Hand-over note: mask aligner for a sensor maker's pilot line

I spent Tuesday with the customer. They print resist-coated wafers one at a time by hand, and operators' handling costs them both wafers and hours. They want an automatic cassette-to-cassette mask aligner. We would build 20 a year.

**Work:** 100 mm wafers, 0.525 thick, from standard 25-slot cassettes (4.76 mm pitch), one full and one for finished wafers. Masks are 126.6 mm square and 2.3 thick. Print in contact or across a gap of 30 to 150 µm. Align to 2 µm, correcting up to ±4 mm each way and ±4°. Marks are 50 to 90 mm apart. Aim for 80 wafers an hour with resist that needs 150 mJ/cm².

**Light:** at least 20 mW/cm² at 365 nm, even within 5% over 140 mm square, because larger tooling may follow. One technician must change a lamp from the back in half an hour.

**Site:** yellow-lit clean room, ISO class 5 air at the wafer, and a floor that shakes when trolleys pass. Standing area is 1.6 by 1.85 m, floor limit 700 kg. It comes in through a door 1.3 m wide and 2.1 m high; overhanging items may come off. Supplies are a 220 V, 16 A single-phase outlet, air at 5.5 bar, nitrogen at 2 bar, vacuum at -0.8 bar, and house exhaust of 90 m³/h on a 100 mm hose.

**Safety:** operators load cassettes while the machine is powered. The loading opening must meet ISO 13855.

**Cost:** works cost of €90,000 at most.

**Our means:** the usual for a machine builder: assembly hall, machining, fabrication and electrical shops. Outside we can call on foundries, moulders, grinders, heat treaters, platers, painters, spark eroders, optics and ceramics firms, board assemblers and the motion-component catalogues.

The designer's answer:

**What must stay still**

The hard number is 2 µm between mask and wafer, on a shaking floor. So stage, mask and optics share one table on air isolators. Robot, pre-aligner and cassettes stand on it too, so that they keep their places to the stage; fans, filter units, valves, electrics and console stay on the frame. The second number is time: 80 wafers an hour is 45 s each. At 20 mW/cm², 150 mJ/cm² takes 7.5 s.

I first think of a granite table. With the same outline and 100 mm thick it weighs about 245 kg; 25.4 mm aluminium plate weighs 58 kg. The machine is heading for about 560 kg, so granite would take it to nearly 750, over the floor limit. Aluminium it is, and I accept that it bends more. It floats 1.5 mm every way inside four stops, whose caps turn over to clamp it for transport.

After alignment something must exchange the microscopes for the lamp. Moving the stage would carry the aligned pair 200 mm and risk the alignment. Two carriages would need two drives. I put exposure head and microscopes on one carriage, with the microscopes 200 mm ahead and 210 mm of travel, so mask and wafer stay put. The price is a moving load of perhaps 30 kg: over isolators 770 mm apart, 30 × 210 / 770 shifts 8.2 kg from one pair to the other, and the table must settle.

**Pressing a wafer flat against a mask**

Linear motors on air bearings would step finer, but three such axes eat too much of €90,000. The cameras measure the error itself, so I need small steps more than absolute accuracy. Ball screws of 1 mm lead on 200-step motors give 5 µm a full step, and 0.5 µm at tenth steps. X and Y move ±5 mm on miniature rails. Theta turns in a crossed roller bearing, pushed at 108 mm radius: 9 mm of slide gives 4.8°. A spring plunger holds the tangent pin against one flank of its slot, so the play there doesn't count.

Z rises 35 mm on three ground 12 mm posts. With the chuck down, 22.6 mm is open between it and the mask frame. The lift pins stand 8 mm proud, which leaves 14.6 mm above them for the wafer and the blade's clamp; the blade itself passes between the pins. Z lifts 3.3 kg, or 32 N. Balance springs push with 48 N at the bottom and 16 N at the top, so until the chuck meets the mask, the screw carries no more than about 16 N either way.

The wafer must find the mask's plane by itself. A motorised tilt needs two more axes and sensors. Instead the chuck stands on three pins that rest on an air tube. Pressed against the mask, they sink until the faces agree, and then small cylinders lock them. Each presses with 87 N; at a friction of 0.15 on two sides that holds 26 N a pin, 78 N in all, against a contact force of about 20 N. A neck 2 mm thick and 9 mm long lets each 17-4PH pin follow the tilt. It still resists sideways: 12EI/L³ for three necks is about 7.6 N per µm.

Contact pushes the mask up, off its seat. Vacuum pads under its corners have about 2,000 mm², and at 0.08 N/mm² hold 160 N. Four PEEK clips back them up. The holder slides out to the left, away from the robot.

**350 watts beside a 2 µm alignment**

The field of 158 mm square that I aim for needs 5 W at 365 nm to reach 20 mW/cm², or 1.4% of a 350 W mercury arc. A 1 kW lamp would give more, but in 87 m³/h of air it means a 34 K rise; 350 W means 12 K. A cold mirror lets the infrared through to a heat sink. Two fly-eye integrators with a condenser between them even out the light, and a front lens 168 mm square straightens it.

A hose from the lamp house would tug at the floating table. So a 76.2 mm tube slides in a hood under the roof, 7 mm clear all round, and still reaches 17 mm into it with the carriage fully back. Reflector, socket and lamp form a drawer that comes out at the rear; the arc is centred afterwards through plugs in the lid. A spring shuts the shutter if air fails.

**One arm for four stations**

A robot on a track could serve parallel cassettes, but that is another axis. I put the robot between stage and cassettes and turn the cassettes 15° either way to face it. Stage, pre-aligner and cassettes then lie 420, 400 and 435 mm from its axis; it reaches 456. Two 139.4 mm links with 2:1 toothed belts run the blade straight out from one motor. Its 3.5 N m on a 25.5 mm pulley radius pulls a belt with 137 N. Twenty-five slots need 24 × 4.76 = 114 mm of lift; I give 130.

Between two wafers there is 4.2 mm. A 1.8 mm blade leaves 1.2 mm on each side. I choose alumina, because it can be ground flat and resists wear.

**Building twenty a year**

No pattern or mould pays at this number. The frame is mostly 50.8 mm square steel tube, sawn, welded and powder coated. Panels are 1.52 mm steel, laser cut and folded with an inside radius equal to the sheet; only those with louvres go to the turret punch. Most table, stage and optics parts are milled from 6061 aluminium, the plates in stock thicknesses, and anodised. The chuck is turned, milled, lapped and hard anodised. The yellow acrylic panes have 6 mm holes on M4 studs, so they can grow; only the port pane has one closer hole, which locates it. Motors, guides, bearings, isolators, optics, cameras, filter units and the console's arm are bought.

The frame is welded and coated first, then takes electrics and pneumatics. The stage is built up on its table and lowered in through the open top, followed by mask stand, illuminator, microscopes, robot, pre-aligner and cassette shelf. Chuck and mask holder go in from the left. Panels, roof and console close it.

**Check against the brief**

- Wafers, cassettes, masks: met. The lift passes both end slots, by 4.5 mm at the lowest, and the mask's nest is 127.4 mm square.
- Correction: met, ±5 mm and ±4.8°. With X and Y both at their ends the chuck is 7.1 mm off centre. The holder's opening leaves 8 round it, and the mask frame's leaves 7.3 round the plate below it, so the last few tenths are tight.
- Marks: met, 40 to 120 mm apart. Both microscopes share one Y, so marks must lie on a line across the machine; the customer has yet to confirm that theirs do.
- Alignment to 2 µm: to be tested. As a simple beam over the isolators' 860 mm spacing across the machine, the table sags about 0.045 mm under 30 kg at mid-span, so drift as the carriage moves is the chief risk. The robot's well adds to the sag. Before release I must work out how far bending and lamp heat shift wafer against mask; over 2 µm, the plate needs ribs or more thickness against bending, and the lamp house insulation from its carriage against heat. How well the isolators quiet the floor must be measured.
- Gap of 30 to 150 µm: range met, as Z backs off from contact in 5 µm full steps; accuracy to be tested.
- 80 an hour: to be tested. Z takes 7 s, the carriage 5.3 s and exposure 7.5 s, which leaves 25 s for handling, levelling, measuring and settling.
- Intensity and evenness: to be tested; I expect 25 mW/cm² and 3%. The optics' window is 164 mm square.
- Lamp change and class 5 air: to be tested. Three H14 filter units blow down from the roof, but none over the cassettes, so test there too.
- Standing area: met, 1.55 by 1.65 m over latches, cassette bay and parked console.
- Door: met, 1.17 m wide with the console and its arm off, and 1.76 m high.
- Mass: met on an estimate of 560 kg.
- Supplies: met; 2 kW is 9.1 A, the exhaust spigot takes the 100 mm hose, and its fan is rated at 87 of the 90 m³/h. Air, nitrogen and vacuum are taken in at the pressures offered, and regulated inside.
- ISO 13855: to be tested. In a bay 190 mm deep the light curtain would stand 45 mm from the edge of a wafer at full reach, and the standard asks for at least 100. So the bay is 350 mm deep, which puts the curtain 205 mm from that edge and 237 mm from the blade's tip. At the standard's hand speed of 2,000 mm/s, 205 / 2,000 covers a stop within 0.1 s. The robot's stopping time, curtain and relays included, must be measured before delivery. The standing area has room for a bay some 50 mm deeper, worth 0.025 s; a stop slower than that would miss the standard, and turn and reach, which have no brakes, would need them or a lower speed.
- Cost: not costed; it needs a priced parts list and shop hours before release. Stepper ball screws, the shared carriage, the single reach motor and the lack of special tooling serve it.

One more weak spot: the balance springs work at up to about 560 MPa, with an estimated fatigue margin of only 1.2. They belong on the spares list, but that doesn't close the matter: their life must be proved on the wire maker's data, or the springs redrawn for less stress.

design.py (build123d, millimetres) builds the pieces and their assembly, and ends with product, the parts list, where each made piece names the folder of its shop programs. Its other words: bodies: what moves as one, the first standing still; joins: how the copies of a body hold; joints: a tree, each at 0 in the pose drawn; stops: copies that meet at the end of a range; loops: pins that close a linkage; couples: gears, screws, belts and cables; springs: their two ends; cables: drawn only; order: each copy with the way it comes from, and how far; show: about six seconds of the product at work; yearly: how many are made in a year; spec: the ratings, loads, sizes and flows of such a product; drives: what moves each axis; tools: tool points with their payload. Part 1 of 9:

FILE: design.py
"""Automatic cassette-to-cassette mask aligner for 100 mm wafers and 5-inch masks.


x runs from the left wall, y from the front wall, z from the floor."""
import math
from collections import defaultdict
from contextlib import contextmanager
from itertools import cycle, pairwise
from types import SimpleNamespace as Sizes

from build123d import *


# ---------------------------------------------------------------- sizes

# Stock
SHEET, ROOF_SHEET, HEAVY_SHEET, PANE = 1.52, 1.9, 3.04, 5
PLATE_5, PLATE_6, PLATE_8, PLATE_10, PLATE_13, PLATE_16, PLATE_19, PLATE_25 = 4.76, 6.35, 7.94, 9.53, 12.7, 15.88, 19.05, 25.4
# The cut edges of roof, panels, doors, bay, console and service box are dressed to R0.3 before the powder coat; drawn square

# Frame
WIDTH, DEPTH, HEIGHT, UNDERSIDE, WAIST = 1160, 1100, 1710, 110, 675
TUBE, TUBE_WALL, TUBE_CORNER, SILL, MULLION, DOOR_MULLION = 50.8, 4, 4, 69.85, 38.1, 25.4
FRAME_TOP, FLOOR = HEIGHT - ROOF_SHEET, UNDERSIDE + SILL
SPAN_X, SPAN_Y = WIDTH - 2 * TUBE, DEPTH - 2 * TUBE
LOW, HIGH = (FLOOR, WAIST - TUBE), (WAIST, FRAME_TOP - TUBE)
SIDE_MULLION_Y, SIDE_SEAM_Y = 677, 719
DECK_BEARERS_X, FLOOR_BEARERS_X = (150, 1010), (330, 830)
CORNER_PLATE = [(8, 8, 4), (210, 8, 4), (210, 95, 4), (95, 210, 4), (8, 210, 4)]
CASTOR = Sizes(inset=62, plate=92, holes=72, thick=4, wheel=66, tread=46, trail=25)
FOOT = Sizes(x=152, y=60, pad=62, thread=16, pitch=2, height=135)

# Openings of the frame, seen from outside: left, right, bottom, top
GAP, PANEL_DEPTH = 3, 25
FRONT_OPENING = (TUBE, WIDTH - TUBE, *HIGH)
LOW_OPENINGS = [(TUBE, (WIDTH - MULLION) / 2, *LOW), ((WIDTH + MULLION) / 2, WIDTH - TUBE, *LOW)]
VENT_OPENING, SERVICE_OPENING = (TUBE, SIDE_MULLION_Y - MULLION / 2, *LOW), (SIDE_MULLION_Y + MULLION / 2, DEPTH - TUBE, *LOW)
BAY_OPENING, LOUVRE_OPENING = (TUBE, SIDE_SEAM_Y + GAP / 2, *HIGH), (SIDE_SEAM_Y - GAP / 2, DEPTH - TUBE, *HIGH)
LOW_REAR_OPENING, HIGH_REAR_OPENING, LEFT_OPENING = (TUBE, WIDTH - TUBE, *LOW), FRONT_OPENING, (TUBE, DEPTH - TUBE, *LOW)
MASK_DOOR_OPENINGS = [(TUBE, (DEPTH - DOOR_MULLION) / 2, *HIGH), ((DEPTH + DOOR_MULLION) / 2, DEPTH - TUBE, *HIGH)]
LATCH = Sizes(drop=43, inset=56, flush_inset=35, thread=19, cam=32, flush_z=432, mask_door_z=1185)
KEEPER = Sizes(length=40, width=19, sensor=(50, 19))
SENSOR = Sizes(thread=12, length=35, gap=2)
PEG = Sizes(inset=80, deep=12, d=6, high=4.5, collar=10, slot=8)
PIVOT = Sizes(inset=17, deep=11, d=7, high=6, collar=12)
SEAL = Sizes(width=8, high=4.5, crown=3.5)  # it lies at the back of the gap round each door and panel of the process room, and is squeezed by a third
EARTH_TAB = Sizes(span=13, base=10, width=6.3, thick=0.8, height=10, inset=30, waist=22)
DOOR_SWING = math.floor(2 * math.degrees(math.atan2(PIVOT.inset, PIVOT.deep)))

# Windows and vents, in the coordinates of their wall: across, up, corner radius
UPPER_WINDOW = [(134, 746, 84), (562, 1174, 75), (562, 1442, 75), (134, 1442, 75)]
LOWER_WINDOW = [(225, 761, 84), (964, 761, 75), (964, 1145, 75), (609, 1145, 75)]
RACK_WINDOW = [(111, 236, 25), (487, 236, 25), (487, 565, 25), (111, 565, 25)]
INSTRUMENT_WINDOW = (675, 1050, 232, 574)
MASK_WINDOW = Sizes(width=284, height=640, corner=25)
PANE_LAP, STUD_LAP = 22, 11
TAPE = Sizes(lap=0.2, width=4, thick=1.5)
STUD, LUG = Sizes(head=12, foot=1, length=13), Sizes(ring=8.5, thick=0.8, reach=18, barrel=5)
VENT = Sizes(z=448, rows=(1, 2, 3, 2, 3, 2, 3, 2, 1), row_pitch=10.5, pitch=36, slot=24, long_slot=36, high=6)
LOUVRE = Sizes(length=92, width=10, high=4, pitch=126, row_pitch=23, rows=5, low_z=282, high_z=746)
FAN = Sizes(side=92, thick=25, holes=82.5, flange=4, bore=88, hub=37, blades=7)
SERVICE_BOX = Sizes(width=300, height=152, deep=103, flange=22, z=259, screws=(-58, 82), across=324, opening=(240, 90), backing=14)
FILTER_UNIT = Sizes(width=500, depth=250, height=110, rim=20, intake=190, slot=(96, 10), pitch=(110, 20), slots=(2, 10))
FILTERS_AT = [(830, 412), (830, 805), (320, 412)]  # over robot, pre-aligner and stage
# The lamp house's exhaust tube slides in a hood under the roof without touching it; y from the mask's centre, z over the optics carriage
EXHAUST = Sizes(tube=76.2, wall=1.6, length=240, z=440, gap=7, flange=(120, 92), screws=(100, 68), width=116, front=0, riser=150, back=257, floor=380, eaves=500, lead_z=570)
ROOF_BEARER = Sizes(apart=132, deep=50, nose=(22, 10))  # one each side of the hood; its ends pass over the lines along the top rails
SPIGOT_PLATE = Sizes(side=150, screws=(132, 110), opening=96, d=99, high=40)  # takes a 100 mm hose, EN 1506

# Controls on the front panel
TOWER = Sizes(inset=95, z=1546, width=75, height=182, deep=38, lens=21, lens_seat=22, pitch=29, screws=120, dome=7)
ISOLATOR_AT, KEY_SWITCH_AT, START_BUTTON_AT, STOP_BUTTON_AT, INSTRUMENT_LATCH_Z = (760, 1311), (869, 1338), (869, 1288), (972, 1313), 400
BUTTON_THREAD, REGULATOR_THREAD, G_EIGHTH, SWITCH_SCREWS = 22, 28, (9.728, 0.907), (62, 68)

# Instruments
INSTRUMENT_PLATE = (568, 1130, 186, 594)
PRESSURE_SWITCHES = [(719, 512), (770, 512), (821, 512), (891, 512), (891, 447), (903, 355)]
REGULATORS = {"nitrogen": (719, 447), "air": (770, 447), "vacuum": (821, 447), "levelling": (942, 512), "front isolators": (942, 447), "contact": (903, 292), "rear isolators": (993, 447)}
REGULATOR = Sizes(deep=50, inlet=(10, 8), outlet=(-10, 8), gauge=(0, -12))
FLOW_METERS, CONTROLLER_AT, SELECTOR_AT = [(733, 325), (807, 325)], (990, 355), (990, 292)
SWITCH_BODY, SWITCH_SLEEVE, SWITCH_BEZEL, SWITCH_DEEP, CONTROLLER_BODY, CONTROLLER_DEEP, FLOW_PORTS = 30, 34, 38, 30, 45, 60, 86

# Trays and electrics
TRAY = Sizes(x=303, front=60, width=412, depth=480, rim=32, tops=(242, 504), travel=350, handle=88, collar=1.3)
SLIDE = Sizes(length=450, height=27, thick=12.7, screws=(-180, 180))
RACK_HEIGHT = 380
STAY = Sizes(length=240, flange=24, width=40, lap=34, reach=30, apart=500)
COMPUTER = Sizes(width=380, depth=420, height=156)
LAMP_SUPPLY = Sizes(x=260, y=740, width=300, depth=220, height=140)
MANIFOLD = Sizes(x=960, y=200, length=206, width=70, base=20, valves=11, pitch=16, inlet_pitch=12)
ELECTRIC_PLATE = Sizes(y=900, width=900, height=420, rails=(110, -90), rail=840)
DIN = Sizes(width=35, crown=27, high=7.5, thick=1, short=360, span=400)  # top-hat rail EN 60715
DRIVERS, DRIVER_PITCH = ["Stepper driver"] * 6 + ["Encoder driver"] * 7, 45
BREAKER = (35.6, 85, 75, 45)
DEVICES = {"Circuit breaker": BREAKER, "Drive breaker": BREAKER, "Contactor": (45, 85, 92, 45), "Safety relay": (22.5, 100, 115, 60), "Power supply": (86, 125, 128, 110), "Terminal row": (124, 56, 48, 24),
           "Stepper driver": (32, 110, 80, 90), "Encoder driver": (35, 110, 80, 90), "Controller": (110, 100, 77, 64), "IO module": (45, 100, 77, 64)}  # width, height, depth, nose

# Supplies and the ways of the lines
ENTRY = Sizes(x=1126, height=140, window=(200, 66), plate=(230, 82), screws=(215, 50), gland=45, earth=(-130, 20))
BULKHEADS = {"nitrogen": (-20, 15), "air": (80, 0), "vacuum": (-70, -15)}
PLUG = Sizes(x=1100, y=1095, d=37, length=62, pin=4.8, pins=19)  # CEE 7/7
GLAND_THREAD, BULKHEAD_THREAD = (20, 1.5), (16, 1)
AIR_FILTER = Sizes(z=330, axis=30, length=84, screws=(42, 66))
SUPPLY_BLOCK = Sizes(x=700, y=250, width=70, length=90, pitch=20, first=24, step=16, outlets={"nitrogen": 2, "air": 4, "vacuum": 2})
VALVE_INLETS = ("air", "levelling", "nitrogen", "vacuum", "contact")
VALVE_OUTLETS = ("blade", "levelling", "brakes", "nitrogen", "contact", "seal", "chuck", "mask", "spinner", "spinner lift", "shutter open", "shutter shut")
GRIPS = ("blade", "chuck", "mask", "spinner")
FITTINGS = {"Tube fitting": Sizes(thread=5, pitch=0.8, shank=4, flats=10, height=16.7, tube=4), "Supply fitting": Sizes(thread=G_EIGHTH[0], pitch=G_EIGHTH[1], shank=6, flats=13, height=19, tube=6),
            "Barb fitting": Sizes(thread=5, pitch=0.8, shank=3.5, flats=7, height=9, tube=4), "Tube elbow": Sizes(thread=5, pitch=0.8, shank=4, flats=8, height=12, tube=4, reach=18),
            "Barb elbow": Sizes(thread=3, pitch=0.5, shank=3, flats=5, height=6, tube=2, reach=7)}
SOCKET = 8  # how far a push-in port stands out
SENSOR_BOX = Sizes(length=150, width=30, height=20, foot=5, ports=8, pitch=14, screws=138)
DUCT = Sizes(length=780, width=60, deep=100, wall=2, pitch=15, slot=10, z=10, cover=1.2, catch=4, barb=0.5, screws=720, eye=(8, 4.8))
CABLE_WAY, HOSE_WAY, WAY_HOLE, OVAL_HOLE = Sizes(x=585, y=980, length=160, width=50, corner=20), (610, 640), 50, (44, 16, 7)
HARNESS = Sizes(rear_y=850, side_x=1090, rise_x=1040, controls_z=1225, towers_z=1490, fans_z=530, top_y=(400, 900), optics_z=70, lamp_z=(180, 400))
LEAD_HOLE = 10  # for a grommet
TABLE_WAYS = Sizes(stage=(485, 510), prealigner=(765, 777), sensors=(660, 590), mask=(120, 620), d=26, lead=16)
PROBE = Sizes(thread=8, pitch=1, length=35, gap=0.8, nut=13)  # barrel sensors
SADDLES = {"Large saddle": (40, 30), "Small saddle": (18, 16)}  # clear width and height

# Cassette bay
AXIS_Y = 405  # stage, robot and bay lie on this line
BAY = Sizes(z=802, width=600, out=350, chamfer=18, top=470, skirt=24, skirt_out=74, flange=24, mouth=510, sill=98, lintel=443, floor=74, bolts=(50, 220, 438))  # heights over z
BAY_WINDOW = [(18, 115, 3), (128, 115, 3), (128, 356, 3), (18, 392, 3)]
BAY_PANE_LAP, BAY_STUD_LAP = 13, 7
BAY_SCREWS = [(24 + 43 * k, z + 25 * (k > 1)) for k in range(7) for z in (-18, -5)]
BAY_CUTOUT = Sizes(width=536, bottom=694, top=1080, visor=40)
VISOR = Sizes(width=546, inset=42, studs=20, relief=3)  # it hangs behind the cassettes, which lift straight up out of their nests
BAY_BUTTON = Sizes(y=221, z=42, screws=45, lead=(130, 248))
CURTAIN = Sizes(out=316, z=(BAY.sill + BAY.lintel) / 2, length=380, case=250, side=28, studs=364, tab=24)  # its field laps sill and lintel
APRON = Sizes(width=524, root=8, out=108, bottom=700, gap=5)  # the gap to the bay lets the table float, and passes no finger

# Console and its arm
CONSOLE = Sizes(x=1165, front=-520, depth=190, width=520, bottom=671, front_high=47, rear_high=59, lip=16, outlet=(145, 40), screws=(400, 170), strip=12, hung=48)
CONSOLE_SLOPE = math.degrees(math.atan2(CONSOLE.rear_high - CONSOLE.front_high, CONSOLE.depth))
KEYBOARD = Sizes(x=56, y=98, width=338, depth=128, columns=17, rows=6, pitch=19.5)
JOYSTICK_AT = (-215, 95)
CONSOLE_TRAY = Sizes(width=365, top=734, depth=99, drop=58, screws=(46, 40))
ARM_ROOT, ARM_ELBOW, ARM_WRIST = (WIDTH - TUBE / 2, -45), (935, -95), (CONSOLE.x, -165)
ARM = Sizes(root_z=680, elbow_z=800, wrist_z=890, hub=45, pin=16, cover=1.5, wall=8, screws=(-46, 53), swings=((-12, 60), (-99, 15), (-40, 90)))
COLUMN = Sizes(front=-230, width=90, deep=35, slot_z=798, foot=64, sole=12)
LOOM = Sizes(d=24, drop=(1215, -60), inlet=(1064, 311), sag=52)
MONITOR = Sizes(width=478, height=275, deep=38, z=1028, vesa=100)  # VESA 100

# Isolated table
ISOLATOR = Sizes(ys=(200, 970), height=65, flange=110, holes=90, port=66, feeler=59)
TABLE_STOP = Sizes(ys=(365, 805), d=31.75, spigot=12, neck=16, play=1.5, cap=12, recess=4)
BASE = Sizes(x0=90, x1=1080, y0=130, y1=1040, eyes=(930, 620))
BASE_TOP = WAIST + ISOLATOR.height + PLATE_25
STAGE_X, ROBOT_X = 345, 765

# Wafer, mask and cassette: SEMI sizes for 100 mm
WAFER = Sizes(d=100, thick=0.525, flat=32.5)
MASK = Sizes(side=126.6, thick=2.3, nest=127.4, sunk=3, opening=124)
CASSETTE = Sizes(height=143, slots=25, pitch=4.76, first=14.53, slot=1.7, across=102, bar=8, reach=435, angle=15, seat=117, sensor=35)
CASSETTE_WALL = [(-45, 46), (12, 46), (34, 29), (56, 29), (56, 36), (42, 36), (18, 55), (-41, 55), (-41, 62), (-45, 62)]
CASSETTE_WINDOWS = [[(-34, 50), (-14, 50), (-14, 56), (-34, 56)], [(21, 44), (32, 35), (38, 42), (27, 51)]]
SHELF = Sizes(x0=1060, width=440, top=108, brackets=150)

# Catalogue sizes of guides, ball screw motors and bearings
RAIL_9 = Sizes(width=9, high=6.5, waist=7.4, pitch=20, sink=3.5, top=10, gap=2, block=20, length=28.9, steel=18.9, along=10, across=15, deep=3)
RAIL_12 = Sizes(width=12, high=8, waist=10, pitch=25, sink=4.5, top=13, gap=3, block=27, length=34.7, steel=21.7, along=15, across=20, deep=3.5)
RAIL_15 = Sizes(width=15, high=10, waist=12.6, pitch=40, sink=4.5, top=16, gap=4, block=32, length=42.1, steel=26.7, along=20, across=25, deep=4)
GUIDES = {"Stage": (RAIL_12, 170), "Short": (RAIL_12, 70), "Focus": (RAIL_9, 55), "Shuttle": (RAIL_15, 430), "Lift": (RAIL_15, 260)}
NEMA_11 = Sizes(side=28, holes=23, thread=2.5, deep=4.5, pilot=22, screw=6, lead=1, nut=12, nut_length=15, flange=24, flange_thick=3.5, flats=16, circle=18, angles=(0, 180), bolt=3, thrust=50)
NEMA_17 = Sizes(side=42.3, holes=31, thread=3, deep=4.5, pilot=22, screw=8, lead=1, nut=14, nut_length=16, flange=27, flange_thick=4, flats=18, circle=21, angles=(30, 150, 210, 330), bolt=3, thrust=200)
NEMA_23 = Sizes(side=56.4, holes=47.1, thread=4, deep=8, pilot=38.1, screw=12, lead=4, nut=24, nut_length=40, flange=40, flange_thick=10, flats=30, circle=32, angles=(45, 135, 225, 315), bolt=4, thrust=400)
SCREW_MOTORS = {"Stage": (NEMA_17, 40, 95), "Scope": (NEMA_11, 32, 90), "Focus": (NEMA_11, 32, 45), "Shuttle": (NEMA_23, 56, 290), "Lift": (NEMA_23, 96, 280)}  # frame, case, screw
THETA_BEARING = Sizes(bore=55, outside=120, width=15, rollers=85, vee=4.24, inner_holes=65, outer_holes=105, sink=5.4)
BEARING_6805, BEARING_688 = Sizes(bore=25, split=28.8, outside=37, width=7), Sizes(bore=8, split=10.6, outside=16, width=5)

# Alignment stage, heights over the base
STAGE = Sizes(half=100, rails=70, carriages=50, travel=5, drive=140, motor=60, axis=23, nut_block=24, ear=91, marks=-76, stop=12.5, home=-12.5, slot=17, slot_width=8)
DOWELS = {"Stop pin": Sizes(d=6, length=30, seat=10), "Long stop pin": Sizes(d=6, length=35, seat=9), "Focus stop pin": Sizes(d=3, length=20, seat=6),
          "Rail pin": Sizes(d=3, length=8, seat=5.5), "Spring pin": Sizes(d=3, length=12, seat=4.5)}
TIER = RAIL_12.top + PLATE_13
THETA = Sizes(arm=108, drive=135, travel=9, carriage=30, pin=6, fork=6.2, plate=180, boss=76, slider=5, lug=7.5, clock=22.5, stop=80, slot=21)
SPRING_PLUNGER_D = 8  # thread, M
SPRING_PLUNGER_L = 22  # body length, without the nose
SPRING_PLUNGER_NOSE = 3.5  # pin diameter
SPRING_PLUNGER_S = 3  # stroke; the nose stands out as far
SPRING_PLUNGER_SLOT = 0  # screwdriver slot's width; 0 with a hexagon socket
SPRING_PLUNGER_HEX = 2.5  # hexagon socket across flats; 0 with a slot
SPRING_PLUNGER_DEEP = 2.5  # depth of the slot or socket
PLUNGER_OUT = 0.5  # so it presses with 33 N: 3.6 N m against the bearing's drag
THETA_SEAT = 2 * TIER + THETA_BEARING.width
THETA_TOP, PRONG = THETA_SEAT + PLATE_19, THETA.pin / 2 + PLUNGER_OUT + SPRING_PLUNGER_L
LIFT = Sizes(plate=200, z=112, travel=35, circle=152, post=12, post_length=92, seat=6)
BALANCE = Sizes(wire=1.1, outer=18, coils=10.5, free=75)  # three of these carry the 3.3 kg that Z lifts: 48 N down, 16 N up
CIRCLIP = Sizes(groove=11.5, width=1.1, thick=1, back=1.8, lug=3.3, eye=1.7)  # DIN 471
BUSH = Sizes(outside=21, length=30, flange=42, flats=27, thick=6, circle=32)
LIFT_PIN = Sizes(circle=60, start=60, proud=8, shank=4, thread=3, stud=6, relief=1.5)
LEVEL = Sizes(d=120, height=45, circle=84, pin=9, play=0.03, tube=8, tube_wall=1, travel=2, brake_z=28, brake_thread=22, brake_seat=10.5, brake_rod=6, brake_gap=0.5, root=6.5, neck=2, plate_z=60, seat=2.5)
LEVEL_SEAT = LIFT.z + PLATE_13
BALANCE_FITTED = LIFT.z - BUSH.thick - THETA_TOP
CIRCLIP_SEAT = round(BALANCE_FITTED + BUSH.length + LIFT.travel + LEVEL.travel)
CHUCK = Sizes(d=108, land=102, foot=(112, 3.5), thick=12, grooves=(10, 20, 38, 43), groove=2.2, groove_depth=0.5, rebate=4, seal_wall=0.6, ear=57, port_pitch=11, screws=30, screw_angles=(0, 125, 235))
# Two ports open into a groove, one beside the wafer's flat, and one into the gasket
CHUCK_PORTS = {"chuck": (-CHUCK.port_pitch, 36.4), "contact": (0, 49), "nitrogen": (CHUCK.port_pitch, 36.4), "seal": (21, 48.1)}
O_RING = Sizes(bore=3, cord=1, seat=0.8)
CHUCK_TOP = LEVEL_SEAT + LEVEL.plate_z + PLATE_8 + CHUCK.thick
MASK_Z = CHUCK_TOP + LIFT.travel + WAFER.thick
MASK_STAND = Sizes(side=360, posts=320, post=31.75, top=MASK_Z + MASK.sunk, holder_length=200, holder_width=180, gib=96, knob=165, pads=160, land=2.5, port=150, plunger=(80, 86))
HOLDER_UNDER, HOLDER_TOP = MASK.sunk - PLATE_10, MASK.sunk - 0.1  # over the mask's seat
MASK_DUCT = Sizes(width=4, deep=1.6, cover=12, sheet=0.46, recess=0.6, play=0.2)  # under the holder
MASK_CLIP = Sizes(spots=(150, 100), width=18, top=7, seat=3.5, relief=0.5, toe=(11.5, 15.5), heel=(-11, -8))
KNOB = Sizes(thread=5, length=10)
BALL_PLUNGER = Sizes(d=10, length=19, ball=6, stroke=2, slot=(1.6, 2), pressed=0.4)  # so it presses with 24 N
SKIRT = Sizes(width=400, height=72, wing=80, foot=22)

# Optics carriage, about the mask's centre; heights over the carriage plate
SHUTTLE = Sizes(travel=210, rails=115, y0=200, y1=630, riser=259, carriages=(235, 395), motor=565, screw_z=243, nut=325, stops=40, sensor_z=233, sensor_out=3)
RISER_DOWELS = Sizes(apart=280, play=0.02, slot=8, deep=10, room=2)
COLLAR = Sizes(d=24, width=6)
OPTICS_Z = SHUTTLE.riser + RAIL_15.top + PLATE_19
HEAD = Sizes(width=190, front=-95, brow=161, top=291, back=270, axis=191, window=164, window_corner=6, rib=20)
HEAD_INSIDE = HEAD.width - 2 * PLATE_10
CHAIN = Sizes(x=215, root=455, tail=92, width=73, height=35, inside=(57, 25), radius=75, pitch=46, links=9, bend=37, first_lift=2, eye=28, pin=10, bar=14, play=0.2, end=40, holes=44, ledge=135)
LAMP_HOUSE = Sizes(back=430, top=490, lamp_y=355, mouth=289, arc=346, socket=430, bridge=455, leads=(70, 32), lead_hole=20)
LEAD_ANGLE = math.degrees(math.atan2(*LAMP_HOUSE.leads[::-1]))
DRAWER = Sizes(groove=3, play=0.2, back=74, pillars=158, pillar=9.525, knob=55, vents=(134, 114))
LAMP_DOOR = Sizes(slots_z=45, hood=(150, 186, 22), hood_z=6)
LAMP_STEM = Sizes(thread=12, pitch=1, length=26, flange=26, flats=17, nut=4)
ADJUSTER = Sizes(apart=44, plate=60, thread=3, screw=35, room=24)  # a turn of one screw moves the arc 1.3 sideways, of all three 0.5 up; 2 either way
LAMP_LOCK = Sizes(at=(-18, 0), thread=4, screw=25, head=8, sink=5.5)
ADJUSTER_SPRING = Sizes(wire=0.7, outer=5.5, coils=9, free=22, fitted=LAMP_HOUSE.bridge - LAMP_HOUSE.socket - PLATE_10)  # 10 to 18 N each
MIRROR = Sizes(width=165, length=200, thick=6, clip=40, lap=10, room=1.5)
# The first integrator and the condenser fill the second integrator evenly; that stands at the front lens's focus and spreads the light over the window.
# With an arc 2.9 long, the beam at the mask is 158.75 square, even within 3% and upright within 1 degree.
OPTIC = Sizes(ys=(252, 210, 175), barrel=40, holder=70, cell=14, glass=36, clear=33, ledge=2)
FLY_EYE, CONDENSER = Sizes(rows=5, pitch=4.4, radius=4, thick=12, rim=8.8), Sizes(radius=40, thick=12, rim=5)
FRONT_LENS = Sizes(side=168, corner=8, rim=6, radius=180, thick=48, play=0.4)
LENS_FRAME = Sizes(length=188, height=28, seat=25, screws=(120, 178))
REFLECTOR = Sizes(a=135.5, b=67.5, depth=75, neck=15, flange=144, circle=134)
SHUTTER = Sizes(x=45, drop=60, swing=36, paddle=52, shaft=5, ports=14, flag=30, lever=25, anchor=(-34, 131), neck=2)
RETURN_SPRING = Sizes(wire=0.5, outer=6.5, coils=45, free=33)  # 1.7 N shut and 2.6 N open: 40 to 60 N mm, against 25 of seal drag
SCOPE = Sizes(ahead=200, x=38, nearest=20, farthest=60, width=32, rail=60, screw=87, screw_z=17, motor=106, face=34, focus_y=61, focus_z=44, shelf=67, lug=92, block=(25, 80), focus=5, cube=10, heel=14, stop=(13.5, 55))
C_MOUNT, OBJECTIVE_THREAD = (25.4, 0.794), (20, 0.75)
# The objective's image lies 150 behind its shoulder (ISO 9345) and 3.5 more for the splitter's glass; a C mount's sensor lies 17.5 behind its flange
CAMERA_TUBE = Sizes(d=30, bore=14, spigot=20, seat=7, length=150 + 3.5 - 17.5 - (SCOPE.block[1] - SCOPE.block[0]), thread=4.5, relief=1.2)

# Robot, heights over the base
ROBOT = Sizes(heading=90, well=244, guard=256, guard_depth=200, bore=16, flange=280, bolts=262, spine=98, length=275, screw=82, down=90, up=40, turn=(-130, 110), reach=(-62, 15))
TURRET = Sizes(d=127, wall=3, seat_wall=2.25, top=140, length=207, lip=4, spigot=10, output=15)
LIFT_PLATE_Z = TURRET.top - TURRET.length - TURRET.output
LINK = Sizes(length=139.4, big=36, small=26, wall=7, upper=(1, 16, 35), fore=(45, 51, 63), hand_z=68, passage=30, flats=7, lid_slide=16)  # underside, floor, top
SHOULDER = Sizes(post=26, port_z=30, port_face=4, pilot=22, pilot_high=2)  # heights over the turret
ECCENTRIC = Sizes(d=16, length=12, throw=0.5, slot=2, access=12)  # each belt is tensioned by so much either way
ELBOW_POST, WRIST_POST, POST_COLLAR = (ECCENTRIC.slot - ECCENTRIC.length, LINK.hand_z - LINK.upper[1]), (LINK.fore[0] - LINK.fore[1], LINK.hand_z - 1 - LINK.fore[1]), 1
WRIST_SCREW = Sizes(d=4, length=8, flange=9.4, collar=0.8)
# AT5, ISO 17396. With the blade blocked, the reach drive pulls a belt with 137 N, and 314 N at its peak; 8 mm of steel cords bear about 500
BELT = Sizes(pitch=5, width=8, big=32, small=16, teeth=80, line=0.6, back=0.9, tooth=1.2, tip=2.5, root=3.6, backlash=0.4, play=0.25, flange=0.5)
TUBE_SEAT = TURRET.d - 2 * TURRET.seat_wall
SPIGOT, ELBOW_HUB, LID_HOLE, POST_SEAT, PULLEY_PLAY, PRESS = TUBE_SEAT - 0.15, 20, 23, BEARING_688.bore - 0.02, 0.03, 0.005  # bearing seats k5 and K7
PULLEYS = {"Large pulley": (BEARING_6805.bore, BELT.big, 0, 4, 10), "Post pulley": (BEARING_688.bore, BELT.small, 225, 3, 6)}  # bore, teeth; angle, thread and length of the set screw
ELBOW_PIN = Sizes(d=2, length=6, z=12, out=13, collar=6, angles=(135, 315))  # in the pulley's collar; each carries 200 N at the drive's peak
BLADE = Sizes(centre=210, root=35, tip=228, width=44, fork=28, thick=1.8, port=53, clamp=28, pad=181, groove=3, foil=0.05)
BLADE_TOP = TURRET.top + LINK.hand_z + PLATE_6 + BLADE.thick
MAPPER = Sizes(side=43, z=62, length=25, height=44, thick=20, holes=(18, 37), beam=14, foot=19, lead=6)  # its beam is level with the blade

# Pre-aligner, heights over the base
PRE = Sizes(reach=400, face=45, height=172, carriage=95, lug=62.2, shelf=157, top=208, lift=10, cover=178, seam=15, jaws=(190, 226), jaw=14, half=65, y0=-60, y1=110, inlet=(-9, -27))
EDGE_BOARD = Sizes(y0=20, y1=94, width=30, thick=1.6, corner=2, screws=(25, 71), beam=48.5, plug=(-6, 88), lamp_plug=(8, 88), pocket=(26, 36, 4), lamp=10, lamp_length=12, lamp_lead=9)

# Screws: coarse pitch, clearance hole, cap head, key; button heads; stock lengths
PITCH = {2: 0.4, 2.5: 0.45, 3: 0.5, 4: 0.7, 5: 0.8, 6: 1, 8: 1.25, 10: 1.5}
CLEARANCE = {2.5: 2.9, 3: 3.4, 4: 4.5, 5: 5.5, 6: 6.6, 8: 9, 10: 11}
CAP_HEAD = {2.5: 4.5, 3: 5.5, 4: 7, 5: 8.5, 6: 10, 8: 13, 10: 16}
KEY = {2.5: 2, 3: 2.5, 4: 3, 5: 4, 6: 5, 8: 6, 10: 8}
BUTTON_HEAD = {3: (5.7, 1.65, 2), 4: (7.6, 2.2, 2.5), 5: (9.5, 2.75, 3)}
LENGTHS = {"Cap": {2.5: (8,), 3: (6, 8, 10, 12, 16, 25, 35), 4: (12, 14, 16, 25), 5: (14, 20, 35), 6: (16,), 8: (16, 25, 30), 10: (25,)}, "Button": {3: (5, 8, 12), 4: (5, 6, 8, 10, 16)}}

# ---------------------------------------------------------------- modelling features

CUT = Mode.SUBTRACT
X, Y, Z, NX, NY, NZ = (1, 0, 0), (0, 1, 0), (0, 0, 1), (-1, 0, 0), (0, -1, 0), (0, 0, -1)
SKETCH_PLANES = {X: Plane.YZ, Y: Plane.XZ, Z: Plane.XY}


def polar(radius, angle):
    return radius * math.cos(math.radians(angle)), radius * math.sin(math.radians(angle))


def ring(d, count, start=0):
    return [polar(d / 2, start + 360 * k / count) for k in range(count)]


def grid(us, vs):
    return [(u, v) for u in us for v in vs]


def corners(du, dv, u=0, v=0):
    return grid((u - du / 2, u + du / 2), (v - dv / 2, v + dv / 2))


def spaced(pitch, count, middle=0):
    return [middle + pitch * (k - (count - 1) / 2) for k in range(count)]


def oblong(u0, u1, v0, v1, r=0):
    return [(u0, v0, r), (u1, v0, r), (u1, v1, r), (u0, v1, r)]


def middle(opening):
    return (opening[0] + opening[1]) / 2, (opening[2] + opening[3]) / 2


def within(opening, points):
    """Points of a wall, measured from the middle of one of its openings."""
    u, v = middle(opening)
    return [(p[0] - u, p[1] - v, *p[2:]) for p in points]


def turns(points):
    """For each corner (u, v, radius) of a closed outline: its place, the ways in and out, and its radius."""
    spots = [Vector(*p[:2]) for p in points]
    for k, p in enumerate(points):
        yield spots[k], (spots[k] - spots[k - 1]).normalized(), (spots[(k + 1) % len(spots)] - spots[k]).normalized(), p[2] if len(p) > 2 else 0


def corner_arcs(points):
    """Start, middle and end of each corner's arc."""
    arcs = []
    for at, a, b, r in turns(points):
        half = math.radians(a.get_angle(b)) / 2
        arcs.append((at - a * r * math.tan(half), at + (b - a).normalized() * r * (1 / math.cos(half) - 1), at + b * r * math.tan(half)) if r else (at, at, at))
    return arcs


def outline(points):
    """The face inside corners (u, v) or (u, v, radius)."""
    arcs, edges = corner_arcs(points), []
    for (start, mid, end), following in zip(arcs, arcs[1:] + arcs[:1]):
        if (end - start).length > 1e-6:
            edges.append(Edge.make_three_point_arc(start, mid, end))
        if (following[0] - end).length > 1e-6:
            edges.append(Edge.make_line(end, following[0]))
    return Face(Wire(edges))


def grown(points, by):
    """An anticlockwise outline, larger all round."""
    return [(at.X + (a.Y + b.Y) * by / (1 + a.dot(b)), at.Y - (a.X + b.X) * by / (1 + a.dot(b)), r + by) for at, a, b, r in turns(points)]


def sketch_plane(along, at):
    return SKETCH_PLANES[along].offset(-at if along == Y else at)


def prism(points, start, end, along=Z, mode=Mode.ADD, at=((0, 0),)):
    """Sketches an outline (x, y along Z; y, z along X; x, z along Y) at each place and extrudes it."""
    with BuildSketch(sketch_plane(along, start)) as section:
        with Locations(*at):
            add(outline(points))
    extrude(section.sketch, amount=end - start, dir=along, mode=mode)


def pierce(plane, points, reach):
    """Cuts an outline square through a slanted sheet."""
    with BuildSketch(plane) as section:
        add(outline(points))
    extrude(section.sketch, amount=reach, both=True, mode=CUT)


def block(x0, x1, y0, y1, z0, z1, r=0, mode=Mode.ADD):
    prism(oblong(x0, x1, y0, y1, r), z0, z1, mode=mode)


def pad(du, dv, start, end, r=0, along=Z, mode=Mode.ADD, at=((0, 0),)):
    """A centred rectangle, extruded."""
    prism(oblong(-du / 2, du / 2, -dv / 2, dv / 2, r), start, end, along, mode, at)


def disc(d, start, end, along=Z, mode=Mode.ADD, at=((0, 0),), bore=0):
    """A circle or ring, extruded."""
    with BuildSketch(sketch_plane(along, start)) as section:
        with Locations(*at):
            Circle(d / 2)
            if bore:
                Circle(bore / 2, mode=CUT)
    extrude(section.sketch, amount=end - start, dir=along, mode=mode)


def hexagon(flats, start, end, mode=Mode.ADD):
    prism(ring(flats / math.cos(math.pi / 6), 6), start, end, mode=mode)


def turned(profile, mode=Mode.ADD):
    """Revolves corners (radius, z) or (radius, z, fillet) about z."""
    with BuildSketch(Plane.XZ) as section:
        add(outline(profile))
    revolve(section.sketch, Axis.Z, mode=mode)


def fold(line, start, end, along, t=SHEET):
    """Bent sheet, inside radius t: one face follows the line, and the metal lies to its left."""
    near, far, last = [], [], len(line) - 1
    for k, (at, a, b, _) in enumerate(turns(line)):
        a, b = (b, b) if k == 0 else (a, a) if k == last else (a, b)
        radii = (0, 0) if k in (0, last) else (2 * t, t) if a.cross(b).Z > 0 else (t, 2 * t)
        near.append((at.X, at.Y, radii[0]))
        far.append((at.X - (a.Y + b.Y) * t / (1 + a.dot(b)), at.Y + (a.X + b.X) * t / (1 + a.dot(b)), radii[1]))
    prism(near + far[::-1], start, end, along)


def pan(width, height, deep, t=SHEET):
    """A sheet with its face on z = 0 and four flanges folded to -z, open at the corners."""
    u, v = width / 2, height / 2
    fold([(u, -deep), (u, 0), (-u, 0), (-u, -deep)], 2 * t - v, v - 2 * t, Y, t)
    fold([(v, -deep), (v, 0), (-v, 0), (-v, -deep)], 2 * t - u, u - 2 * t, X, t)


# ---------------------------------------------------------------- layout words

PLACES, HOLES, BODIES = defaultdict(list), defaultdict(dict), {"frame": []}
BODY_OF, SCREWS, PIECES = {}, {}, {}
ORDER, JOINS, JOINTS, STOPS, COUPLES, LOOPS, SPRINGS, DRIVES = [], [], [], [], [], [], [], []
BENCHES, EARTH_LEADS = [ORDER], []


def facing(way, x=0, y=0, z=0, across=None):
    """A place whose z looks along way. On an upright face its y points up, unless across names its x."""
    return Plane((x, y, z), x_dir=across or {X: Y, NX: NY, Y: NX, NY: X, Z: X, NZ: X}[way], z_dir=way).location


def point(at, *offset):
    return [round(v, 4) for v in (at * Pos(*offset)).position] if offset else [round(v, 4) for v in at.position]


def heading(at, way=Z):
    return [round(v, 6) + 0.0 for v in (at * Pos(*way)).position - at.position]


def place_of(copy):
    name, _, number = copy.rpartition("-")
    return PLACES[name][int(number) - 1]


def put(name, at, body="frame", way=Z, travel=40, together=False, **step):
    """Places a copy as the next step of assembly; it comes from way, in its own coordinates."""
    PLACES[name].append(at)
    copy = f"{name}-{len(PLACES[name])}"
    BODY_OF[copy] = body
    BODIES.setdefault(body, []).append(copy)
    if together:
        BENCHES[-1][-1]["put"].append(copy)
    else:
        BENCHES[-1].append({"put": [copy], **(step or ({"from": heading(at, way), "travel": travel} if BENCHES[-1] else {}))})
    return copy


@contextmanager
def aside(group, way=Z, travel=80, **step):
    """What is put inside is built on a bench, and then goes in as one."""
    BENCHES.append([])
    yield
    steps = BENCHES.pop()
    BENCHES[-1] += [{"group": group, "steps": steps}, {"put": ["@" + group], **(step or {"from": list(way), "travel": travel})}]


def join(copy, how, *others):
    JOINS.extend([copy, other, how] for other in others)
    return copy


def hole(copy, at, d, depth, kind="clear", pitch=None):
    """Enters a hole (clear, counterbore, bore, tapped or core) that runs down -z of a place in its piece's hole table."""
    own = place_of(copy).inverse() * at
    mouth, end = point(own), point(own, 0, 0, -depth)
    key = (d, frozenset(tuple(round(v, 1) for v in p) for p in (mouth, end)))
    HOLES[copy.rpartition("-")[0]].setdefault(key, Sizes(at=mouth, end=end, along=heading(own, NZ), d=d, depth=depth, kind=kind, pitch=pitch or PITCH.get(d)))


def drill(name):
    """Cuts the holes of a piece's table."""
    overruns = [(h, 0 if 1 in map(abs, h.along) else 0.005) for h in HOLES[name].values()]
    if overruns:
        add([Solid.make_cylinder(h.d / 2, h.depth + 2 * over, Plane(h.at, z_dir=h.along).offset(-over)) for h, over in overruns], mode=CUT)


def screws(d, face, spots, through, grip, into, head="Cap", sunk=False, sink=0, deep=None, thru=None, nut=(), between=(), play=0, **step):
    """Screws at spots on a face, through a copy grip thick, with their holes in both pieces.
    deep: the length of a bought unit's thread; thru: the thickness of a piece that is tapped through, or that has a nut behind it; nut: that nut's way in;
    between: a further copy in the grip, and its thickness; play: what the clearance holes are larger by, for a setting."""
    sink = max(sink, d + 0.5) if sunk else sink
    if deep:
        length = max(n for n in LENGTHS[head][d] if n <= grip - sink + deep - 0.45)
        sink = grip + deep - 0.5 - length if sunk else sink
    else:
        length = min(n for n in LENGTHS[head][d] if n >= grip - sink + (thru + 5.5 if nut else min(1.5 * d, thru or 1.5 * d)))
    name, engaged = f"{head} screw M{d}x{length}", length + sink - grip
    SCREWS[name] = f"{'ISO4762' if head == 'Cap' else 'ISO7380'} M{d}x{length}"
    tapped = deep or thru or math.ceil(engaged + 2 * PITCH[d])
    for k, spot in enumerate(spots):
        at = face * Pos(*spot)
        put(name, at * Pos(0, 0, -sink), BODY_OF[into], travel=length + sink + 1, together=k > 0, **step)
        if sink:
            hole(through, at, CAP_HEAD[d] + (1 if sunk else 0.5) + math.ceil(play), sink, "counterbore")
        hole(through, at * Pos(0, 0, -sink), CLEARANCE[d] + play, grip - sink - sum(between[1:]))
        if between:
            hole(between[0], at * Pos(0, 0, between[1] - grip), CLEARANCE[d], between[1])
        hole(into, at * Pos(0, 0, -grip), CLEARANCE[d] if nut else d, tapped, "clear" if nut else "tapped")
        if not (deep or thru):
            hole(into, at * Pos(0, 0, -grip - tapped), d - PITCH[d], 2 * PITCH[d], "core")
    for k, spot in enumerate(spots if nut else ()):
        put("Flange nut", face * Pos(*spot, -grip - thru) * Rot(180, 0, 0), BODY_OF[into], together=k > 0, path=nut)


def set_screw(d, length, tip, wall, into):
    """A set screw whose tip bears at a place, in a wall so thick."""
    name = f"Set screw M{d}x{length}"
    SCREWS[name] = f"ISO4026 M{d}x{length}"
    hole(into, tip * Pos(0, 0, wall), d, wall + 1, "tapped")
    put(name, tip * Pos(0, 0, length), BODY_OF[into], travel=wall + 1)


def on_studs(name, at, spots, grip, sheet, side=1, lift=0, travel=40, second=None, locating=None):
    """A piece that nuts hold on the heads of studs welded to a sheet at z = 0; side -1 if it lies below z = 0. locating: the stud that a pane fits closely."""
    body, places = BODY_OF[sheet], [at * Pos(*spot) * Rot(90 - 90 * side, 0, 0) for spot in spots]
    for k, stud in enumerate(places):
        join(put("Weld stud", stud, body, travel=15, together=k > 0), "weld", sheet)
    BENCHES[-1].insert(1, BENCHES[-1].pop())  # studs are welded to the bare sheet
    copy = put(name, at * Pos(0, 0, lift + side * STUD.foot), body, (0, 0, side), travel)
    if second:
        put(second, place_of(copy), body, together=True)
    for k, stud in enumerate(places):
        hole(copy, stud * Pos(0, 0, STUD.foot + grip), 6 if name.endswith("pane") and k != locating else CLEARANCE[4], grip)  # acrylic needs room to grow
        put("Flange nut", stud * Pos(0, 0, STUD.foot + grip), body, travel=travel, together=k > 0)
    return copy


def glaze(name, at, window, sheet, lap=STUD_LAP, side=-1, taped=True, long=350):
    """A pane on foam tape behind a window, with a stud at each corner and in the middle of each long side."""
    if taped:
        join(put(name + " tape", at, BODY_OF[sheet], NZ), "glue", sheet)
    arcs = corner_arcs(grown(window, lap))
    spots = [arc[1] for arc in arcs] + [(a[2] + b[0]) / 2 for a, b in zip(arcs, arcs[1:] + arcs[:1]) if (a[2] - b[0]).length > long]
    return on_studs(name, at, [(round(p.X), round(p.Y)) for p in spots], PANE, sheet, side, PANE * (side > 0))


def panel_mount(names, at, sheet, grip=SHEET, nut="Button nut", thread=BUTTON_THREAD, moving=None):
    """A unit that goes through a hole from the front, with a ring nut behind; its last piece may be on a body of its own."""
    body = BODY_OF[sheet]
    copies = [put(name, at, moving if moving and name == names[-1] else body, travel=55, together=k > 0) for k, name in enumerate(names)]
    hole(sheet, at, thread + 0.3, SHEET)
    put(nut, at * Pos(0, 0, -grip) * Rot(180, 0, 0), body, travel=36)
    return copies


def screw_in(name, at, into, d, pitch, deep, travel=25):
    """A unit with a thread of its own, in a hole tapped so deep."""
    hole(into, at, d, deep, "tapped", pitch)
    return put(name, at, BODY_OF[into], travel=travel)


def blind_thread(into, at, d, pitch, tapped, drilled):
    hole(into, at, d, tapped, "tapped", pitch)
    hole(into, at * Pos(0, 0, -tapped), round(d - pitch, 2), drilled - tapped, "core")


def fitting(name, at, into, passage):
    """A tube fitting at the mouth of a drilled passage so long."""
    size = FITTINGS[name]
    blind_thread(into, at, size.thread, size.pitch, size.shank + 2, passage)
    return put(name, at, BODY_OF[into], travel=10)


def sealed_port(at, into, passage):
    """The mouth of a drilled passage so long, with an O-ring for the face that is screwed onto it."""
    hole(into, at, O_RING.bore + 2 * O_RING.cord, O_RING.seat, "counterbore")
    hole(into, at * Pos(0, 0, -O_RING.seat), 1.6, passage - O_RING.seat)
    put("Port seal", at * Pos(0, 0, -O_RING.seat / 2), BODY_OF[into])


def sensor_box(at, seat, thru=None, **step):
    box = put("Sensor box", at, BODY_OF[seat], **step)
    screws(4, at * Pos(0, 0, SENSOR_BOX.foot), grid(spaced(SENSOR_BOX.screws, 2), [0]), box, SENSOR_BOX.foot, seat, thru=thru, **step)


def probe(name, at, into, thick):
    """A barrel sensor in a tapped hole; its lock nut seats at a place."""
    return screw_in(name, at, into, PROBE.thread, PROBE.pitch, thick, PROBE.length)


def reamer_room(into, at, d):
    """The drill runs on past the end of a blind reamed hole."""
    hole(into, at, d - 0.1, 1, "core")


def stop_pin(at, into, thick, name="Stop pin", seat=None):
    """A pin pressed into a hole that is reamed so deep; a slide meets a stop pin just beyond the end of its travel."""
    hole(into, at, DOWELS[name].d - 0.02, thick, "bore")
    return join(put(name, at * Pos(0, 0, -(seat or DOWELS[name].seat)), BODY_OF[into], travel=DOWELS[name].length + 10), "press", into)


def saddle(name, at, seat):
    """A self-adhesive cable saddle; the lines pass along its x."""
    join(put(name, at, BODY_OF[seat], travel=10), "glue", seat)


def lead_grommet(at, sheet):
    hole(sheet, at, LEAD_HOLE, SHEET)
    join(put("Lead grommet", at, travel=15), "snap", sheet)


def earth_stud(at, sheet):
    join(put("Weld stud", at, travel=10), "weld", sheet)


def earth_lug(at):
    put("Earth lug", at * Pos(0, 0, STUD.foot), travel=15)
    put("Flange nut", at * Pos(0, 0, STUD.foot + LUG.thick), travel=15)


def earth_tab(sheet, face, opening):
    """The tab for the earth lead of a door or panel, beside the waist rail."""
    number, side, blade = next((k, sides[sheet], list(sides).index(sheet)) for k, (_, sides) in enumerate(EARTH_POINTS, 1) if sheet in sides)
    v = opening[3] - EARTH_TAB.waist if opening[2:] == LOW else opening[2] + EARTH_TAB.waist
    tab = put("Earth tab", face * Pos(edge_of(opening, side, EARTH_TAB.inset), v, -SHEET) * FLIP, BODY_OF[sheet + "-1"], travel=30)
    EARTH_LEADS.append((join(tab, "weld", sheet + "-1"), f"Earth tab-{number}", blade))


def tilted_in(face, opening, pin, head=0):
    """The way of a sheet that is stood on its pins leaning outward, and then pushed upright."""
    lean = round(math.degrees(math.asin((PANEL_DEPTH + 4) / (opening[3] - opening[2]))), 1)
    heel = point(face, opening[0], opening[2] + GAP, pin.collar / 2 - pin.deep)
    return {"turn": {"at": heel, "axis": heading(face, X), "angle": lean}, "path": [[0, 0, pin.high + head + 0.2], heading(face, (0, 0, 140))]}


def joint(name, kind, on, moves, at, way=Z, span=None, **more):
    JOINTS.append({"name": name, "type": kind, "on": on, "moves": moves, "at": point(at), "axis": heading(at, way), **({"range": list(span)} if span else {}), **more})


def drive(name, by, rated, peak, speed, brake=False):
    DRIVES.append({"joint": name, "by": list(by), "rated": rated, "peak": peak, "speed": speed, "brake": brake})


def guide(kind, at, seat, carriages, thru=None, end=1):
    """A profile rail along x of a place, screwed to a copy, and its carriages, (place along it, body), run on from one end."""
    size, length = GUIDES[kind]
    for x in spaced(length - 45, 2) if kind in ("Stage", "Shuttle") else ():  # the rail is pushed against two datum pins as it is tightened
        pin = stop_pin(at * Pos(x, (size.width + DOWELS["Rail pin"].d) / 2), seat, DOWELS["Rail pin"].seat, "Rail pin")
        reamer_room(seat, place_of(pin), DOWELS["Rail pin"].d)
    rail = put(f"{kind} rail", at, BODY_OF[seat], travel=15)
    spots = grid(spaced(size.pitch, (length - 10) // size.pitch + 1), [0])
    screws(3, at * Pos(0, 0, size.high), spots, rail, size.high, seat, sink=size.sink, thru=thru)
    return [put(f"{kind} carriage", at * Pos(x, 0, 0), body, (end, 0, 0), length / 2 - end * x + size.length / 2 + 1) for x, body in sorted(carriages)[::end]]


def onto_carriages(copy, grip, carriages, sunk=True):
    for carriage in carriages:
        size = GUIDES[carriage.split()[0]][0]
        screws(3, place_of(carriage) * Pos(0, 0, size.top + grip), corners(size.along, size.across), copy, grip, carriage, sunk=sunk, deep=size.deep)


def ball_nut(kind, at, housing, length):
    """A ball nut whose flange seats at a place, its body along +z in a housing so long."""
    size = SCREW_MOTORS[kind][0]
    nut = put(f"{kind} ball nut", at, BODY_OF[housing], NZ, size.nut_length)
    hole(housing, at * Pos(0, 0, length), size.nut + 0.2, length, "bore")
    spots = [polar(size.circle / 2, a) for a in size.angles]
    screws(size.bolt, at * facing(NZ, z=-size.flange_thick), spots, nut, size.flange_thick, housing, thru=length if length < 14 else None)
    return nut


def screw_motor(kind, name, at, bracket, grip):
    """A stepper whose shaft is the ball screw of an axis, its face at a place on a bracket grip thick."""
    size, _, length = SCREW_MOTORS[kind]
    case = put(f"{kind} motor", at, BODY_OF[bracket], NZ, length + 2)
    shaft = put(f"{kind} ball screw", at, name + " screw", together=True)
    hole(bracket, at * Pos(0, 0, grip), size.pilot + 0.1, grip, "bore")
    screws(size.thread, at * Pos(0, 0, grip), corners(size.holes, size.holes), bracket, grip, case, sunk=True, deep=size.deep)
    return Sizes(name=name, size=size, case=case, shaft=shaft)


def screw_axis(motor, nut, span, speed, sense=1, brake=False, **more):
    """The slide that a motor drives through its nut, counted away from the motor unless sense is -1."""
    fixed, rotor = BODY_OF[motor.case], BODY_OF[motor.shaft]
    joint(motor.name, "slide", fixed, BODY_OF[nut], place_of(nut), (0, 0, sense), span, **more)
    joint(rotor, "hinge", fixed, rotor, place_of(motor.case))
    COUPLES.append({"follows": rotor, "drive": motor.name, "ratio": -360 * sense / motor.size.lead, "between": [motor.shaft, nut], "unit": True})
    drive(motor.name, (motor.case, motor.shaft), motor.size.thrust, 1.5 * motor.size.thrust, speed, brake)


def bearing(name, at, inner_body, outer_body, way=Z):
    return put(f"{name} inner ring", at, inner_body, way, 25), put(f"{name} outer ring", at, outer_body, together=True)


# ---------------------------------------------------------------- layout, in the order of assembly

FRONT, RIGHT, REAR, LEFT = facing(NY), facing(X, WIDTH), facing(Y, WIDTH, DEPTH), facing(NX, 0, DEPTH)
WALLS = {"front": (FRONT, WIDTH), "right": (RIGHT, DEPTH), "rear": (REAR, WIDTH), "left": (LEFT, DEPTH)}
AT_STAGE, AT_ROBOT = Pos(STAGE_X, AXIS_Y, BASE_TOP), Pos(ROBOT_X, AXIS_Y, BASE_TOP)
AT_OPTICS, AT_BAY = AT_STAGE * Pos(0, 0, OPTICS_Z), Pos(WIDTH, AXIS_Y, BAY.z)
FLIP, BEHIND = Rot(0, 180, 0), Pos(0, 0, -SHEET)
SIDES = {-1: NX, 1: X}
AT_ENTRY, AT_PREALIGNER = facing(X, ENTRY.x, middle(SERVICE_OPENING)[0], SERVICE_BOX.z), AT_ROBOT * Pos(0, PRE.reach, 0)
FRAME_EARTH, PANEL_EARTH = AT_ENTRY * Pos(*ENTRY.earth) * FLIP * Rot(0, 0, 90), FRONT * Pos(ISOLATOR_AT[0] - 70, ISOLATOR_AT[1], -SHEET) * FLIP * Rot(0, 0, -90)
ADJUSTERS_AT = corners(ADJUSTER.apart, ADJUSTER.apart)[:3]
EXHAUST_AT = (STAGE_X, AXIS_Y + (EXHAUST.riser + EXHAUST.back) / 2)
AT_CHAIN, CHAIN_TOP = AT_STAGE * Pos(CHAIN.x, CHAIN.root, CHAIN.height / 2) * Rot(0, 0, -90), 2 * CHAIN.radius + CHAIN.height

POSTS = ["Left post-1", "Right post-1", "Rear post-1", "Rear post-2"]
# Sill, waist and top rail of each wall
RAILS = {"front": ("Front sill-1", "Front waist rail-1", "Long top rail-1"), "right": ("Side sill-1", "Side rail-3", "Right top rail-1"),
         "rear": ("Rear sill-1", "Rear waist rail-1", "Long top rail-2"), "left": ("Side sill-2", "Left waist rail-1", "Left top rail-1")}
MULLIONS = {"front": ("Front mullion", WIDTH / 2), "right": ("Right mullion", SIDE_MULLION_Y)}
PANELS = [("Left panel", "left", LEFT_OPENING), ("Rear lower panel", "rear", LOW_REAR_OPENING), ("Rear upper panel", "rear", HIGH_REAR_OPENING),
          ("Vent panel", "right", VENT_OPENING), ("Service panel", "right", SERVICE_OPENING), ("Bay panel", "right", BAY_OPENING), ("Louvre panel", "right", LOUVRE_OPENING)]

# Piece, wall, opening, hinge side, latch, its inset and height, the mullion that it shuts on
DOORS = [("Rack door", "front", LOW_OPENINGS[0], -1, "Flush", LATCH.flush_inset, LATCH.flush_z, "Front mullion-1"),
         ("Instrument door", "front", LOW_OPENINGS[1], 1, "Wing", LATCH.drop, INSTRUMENT_LATCH_Z, "Front mullion-1"),
         ("Rear mask door", "left", MASK_DOOR_OPENINGS[0], -1, "Flush", LATCH.flush_inset, LATCH.mask_door_z, "Door mullion-1"),
         ("Front mask door", "left", MASK_DOOR_OPENINGS[1], 1, "Flush", LATCH.flush_inset, LATCH.mask_door_z, "Door mullion-1")]
# The process room's openings: wall, opening, the seal along its rails, and its uprights
SEALED = [("front", FRONT_OPENING, "Long seal", POSTS[:2]), ("right", (TUBE, DEPTH - TUBE, *HIGH), "Side seal", POSTS[1:3]), ("rear", HIGH_REAR_OPENING, "Long seal", POSTS[2:]),
          ("left", MASK_DOOR_OPENINGS[0], "Door seal", (POSTS[3], "Door mullion-1")), ("left", MASK_DOOR_OPENINGS[1], "Door seal", ("Door mullion-1", POSTS[0]))]
# The earth tabs on the deck, and for each the one or two sheets that it serves, with the side that their own tabs are on
EARTH_POINTS = [(facing(NZ, 80, 120, WAIST - PLATE_5), {"Rack door": -1, "Left panel": 1}), (facing(NZ, 1070, 130, WAIST - PLATE_5), {"Instrument door": 1, "Vent panel": -1}),
                (facing(NZ, 1055, 985, WAIST - PLATE_5), {"Rear lower panel": -1, "Service panel": 1}), (Pos(125, 80, WAIST), {"Front mask door": 1}),
                (Pos(72, 975, WAIST), {"Rear mask door": -1, "Rear upper panel": 1}), (Pos(1095, 890, WAIST), {"Bay panel": 1, "Louvre panel": -1})]
MASK_PANE = oblong(-MASK_WINDOW.width / 2, MASK_WINDOW.width / 2, -MASK_WINDOW.height / 2, MASK_WINDOW.height / 2, MASK_WINDOW.corner)


def rails_round(wall, opening):
    return RAILS[wall][:2] if opening[2:] == LOW else RAILS[wall][1:]


def edge_of(opening, side, inset=0):
    return opening[side > 0] - side * inset
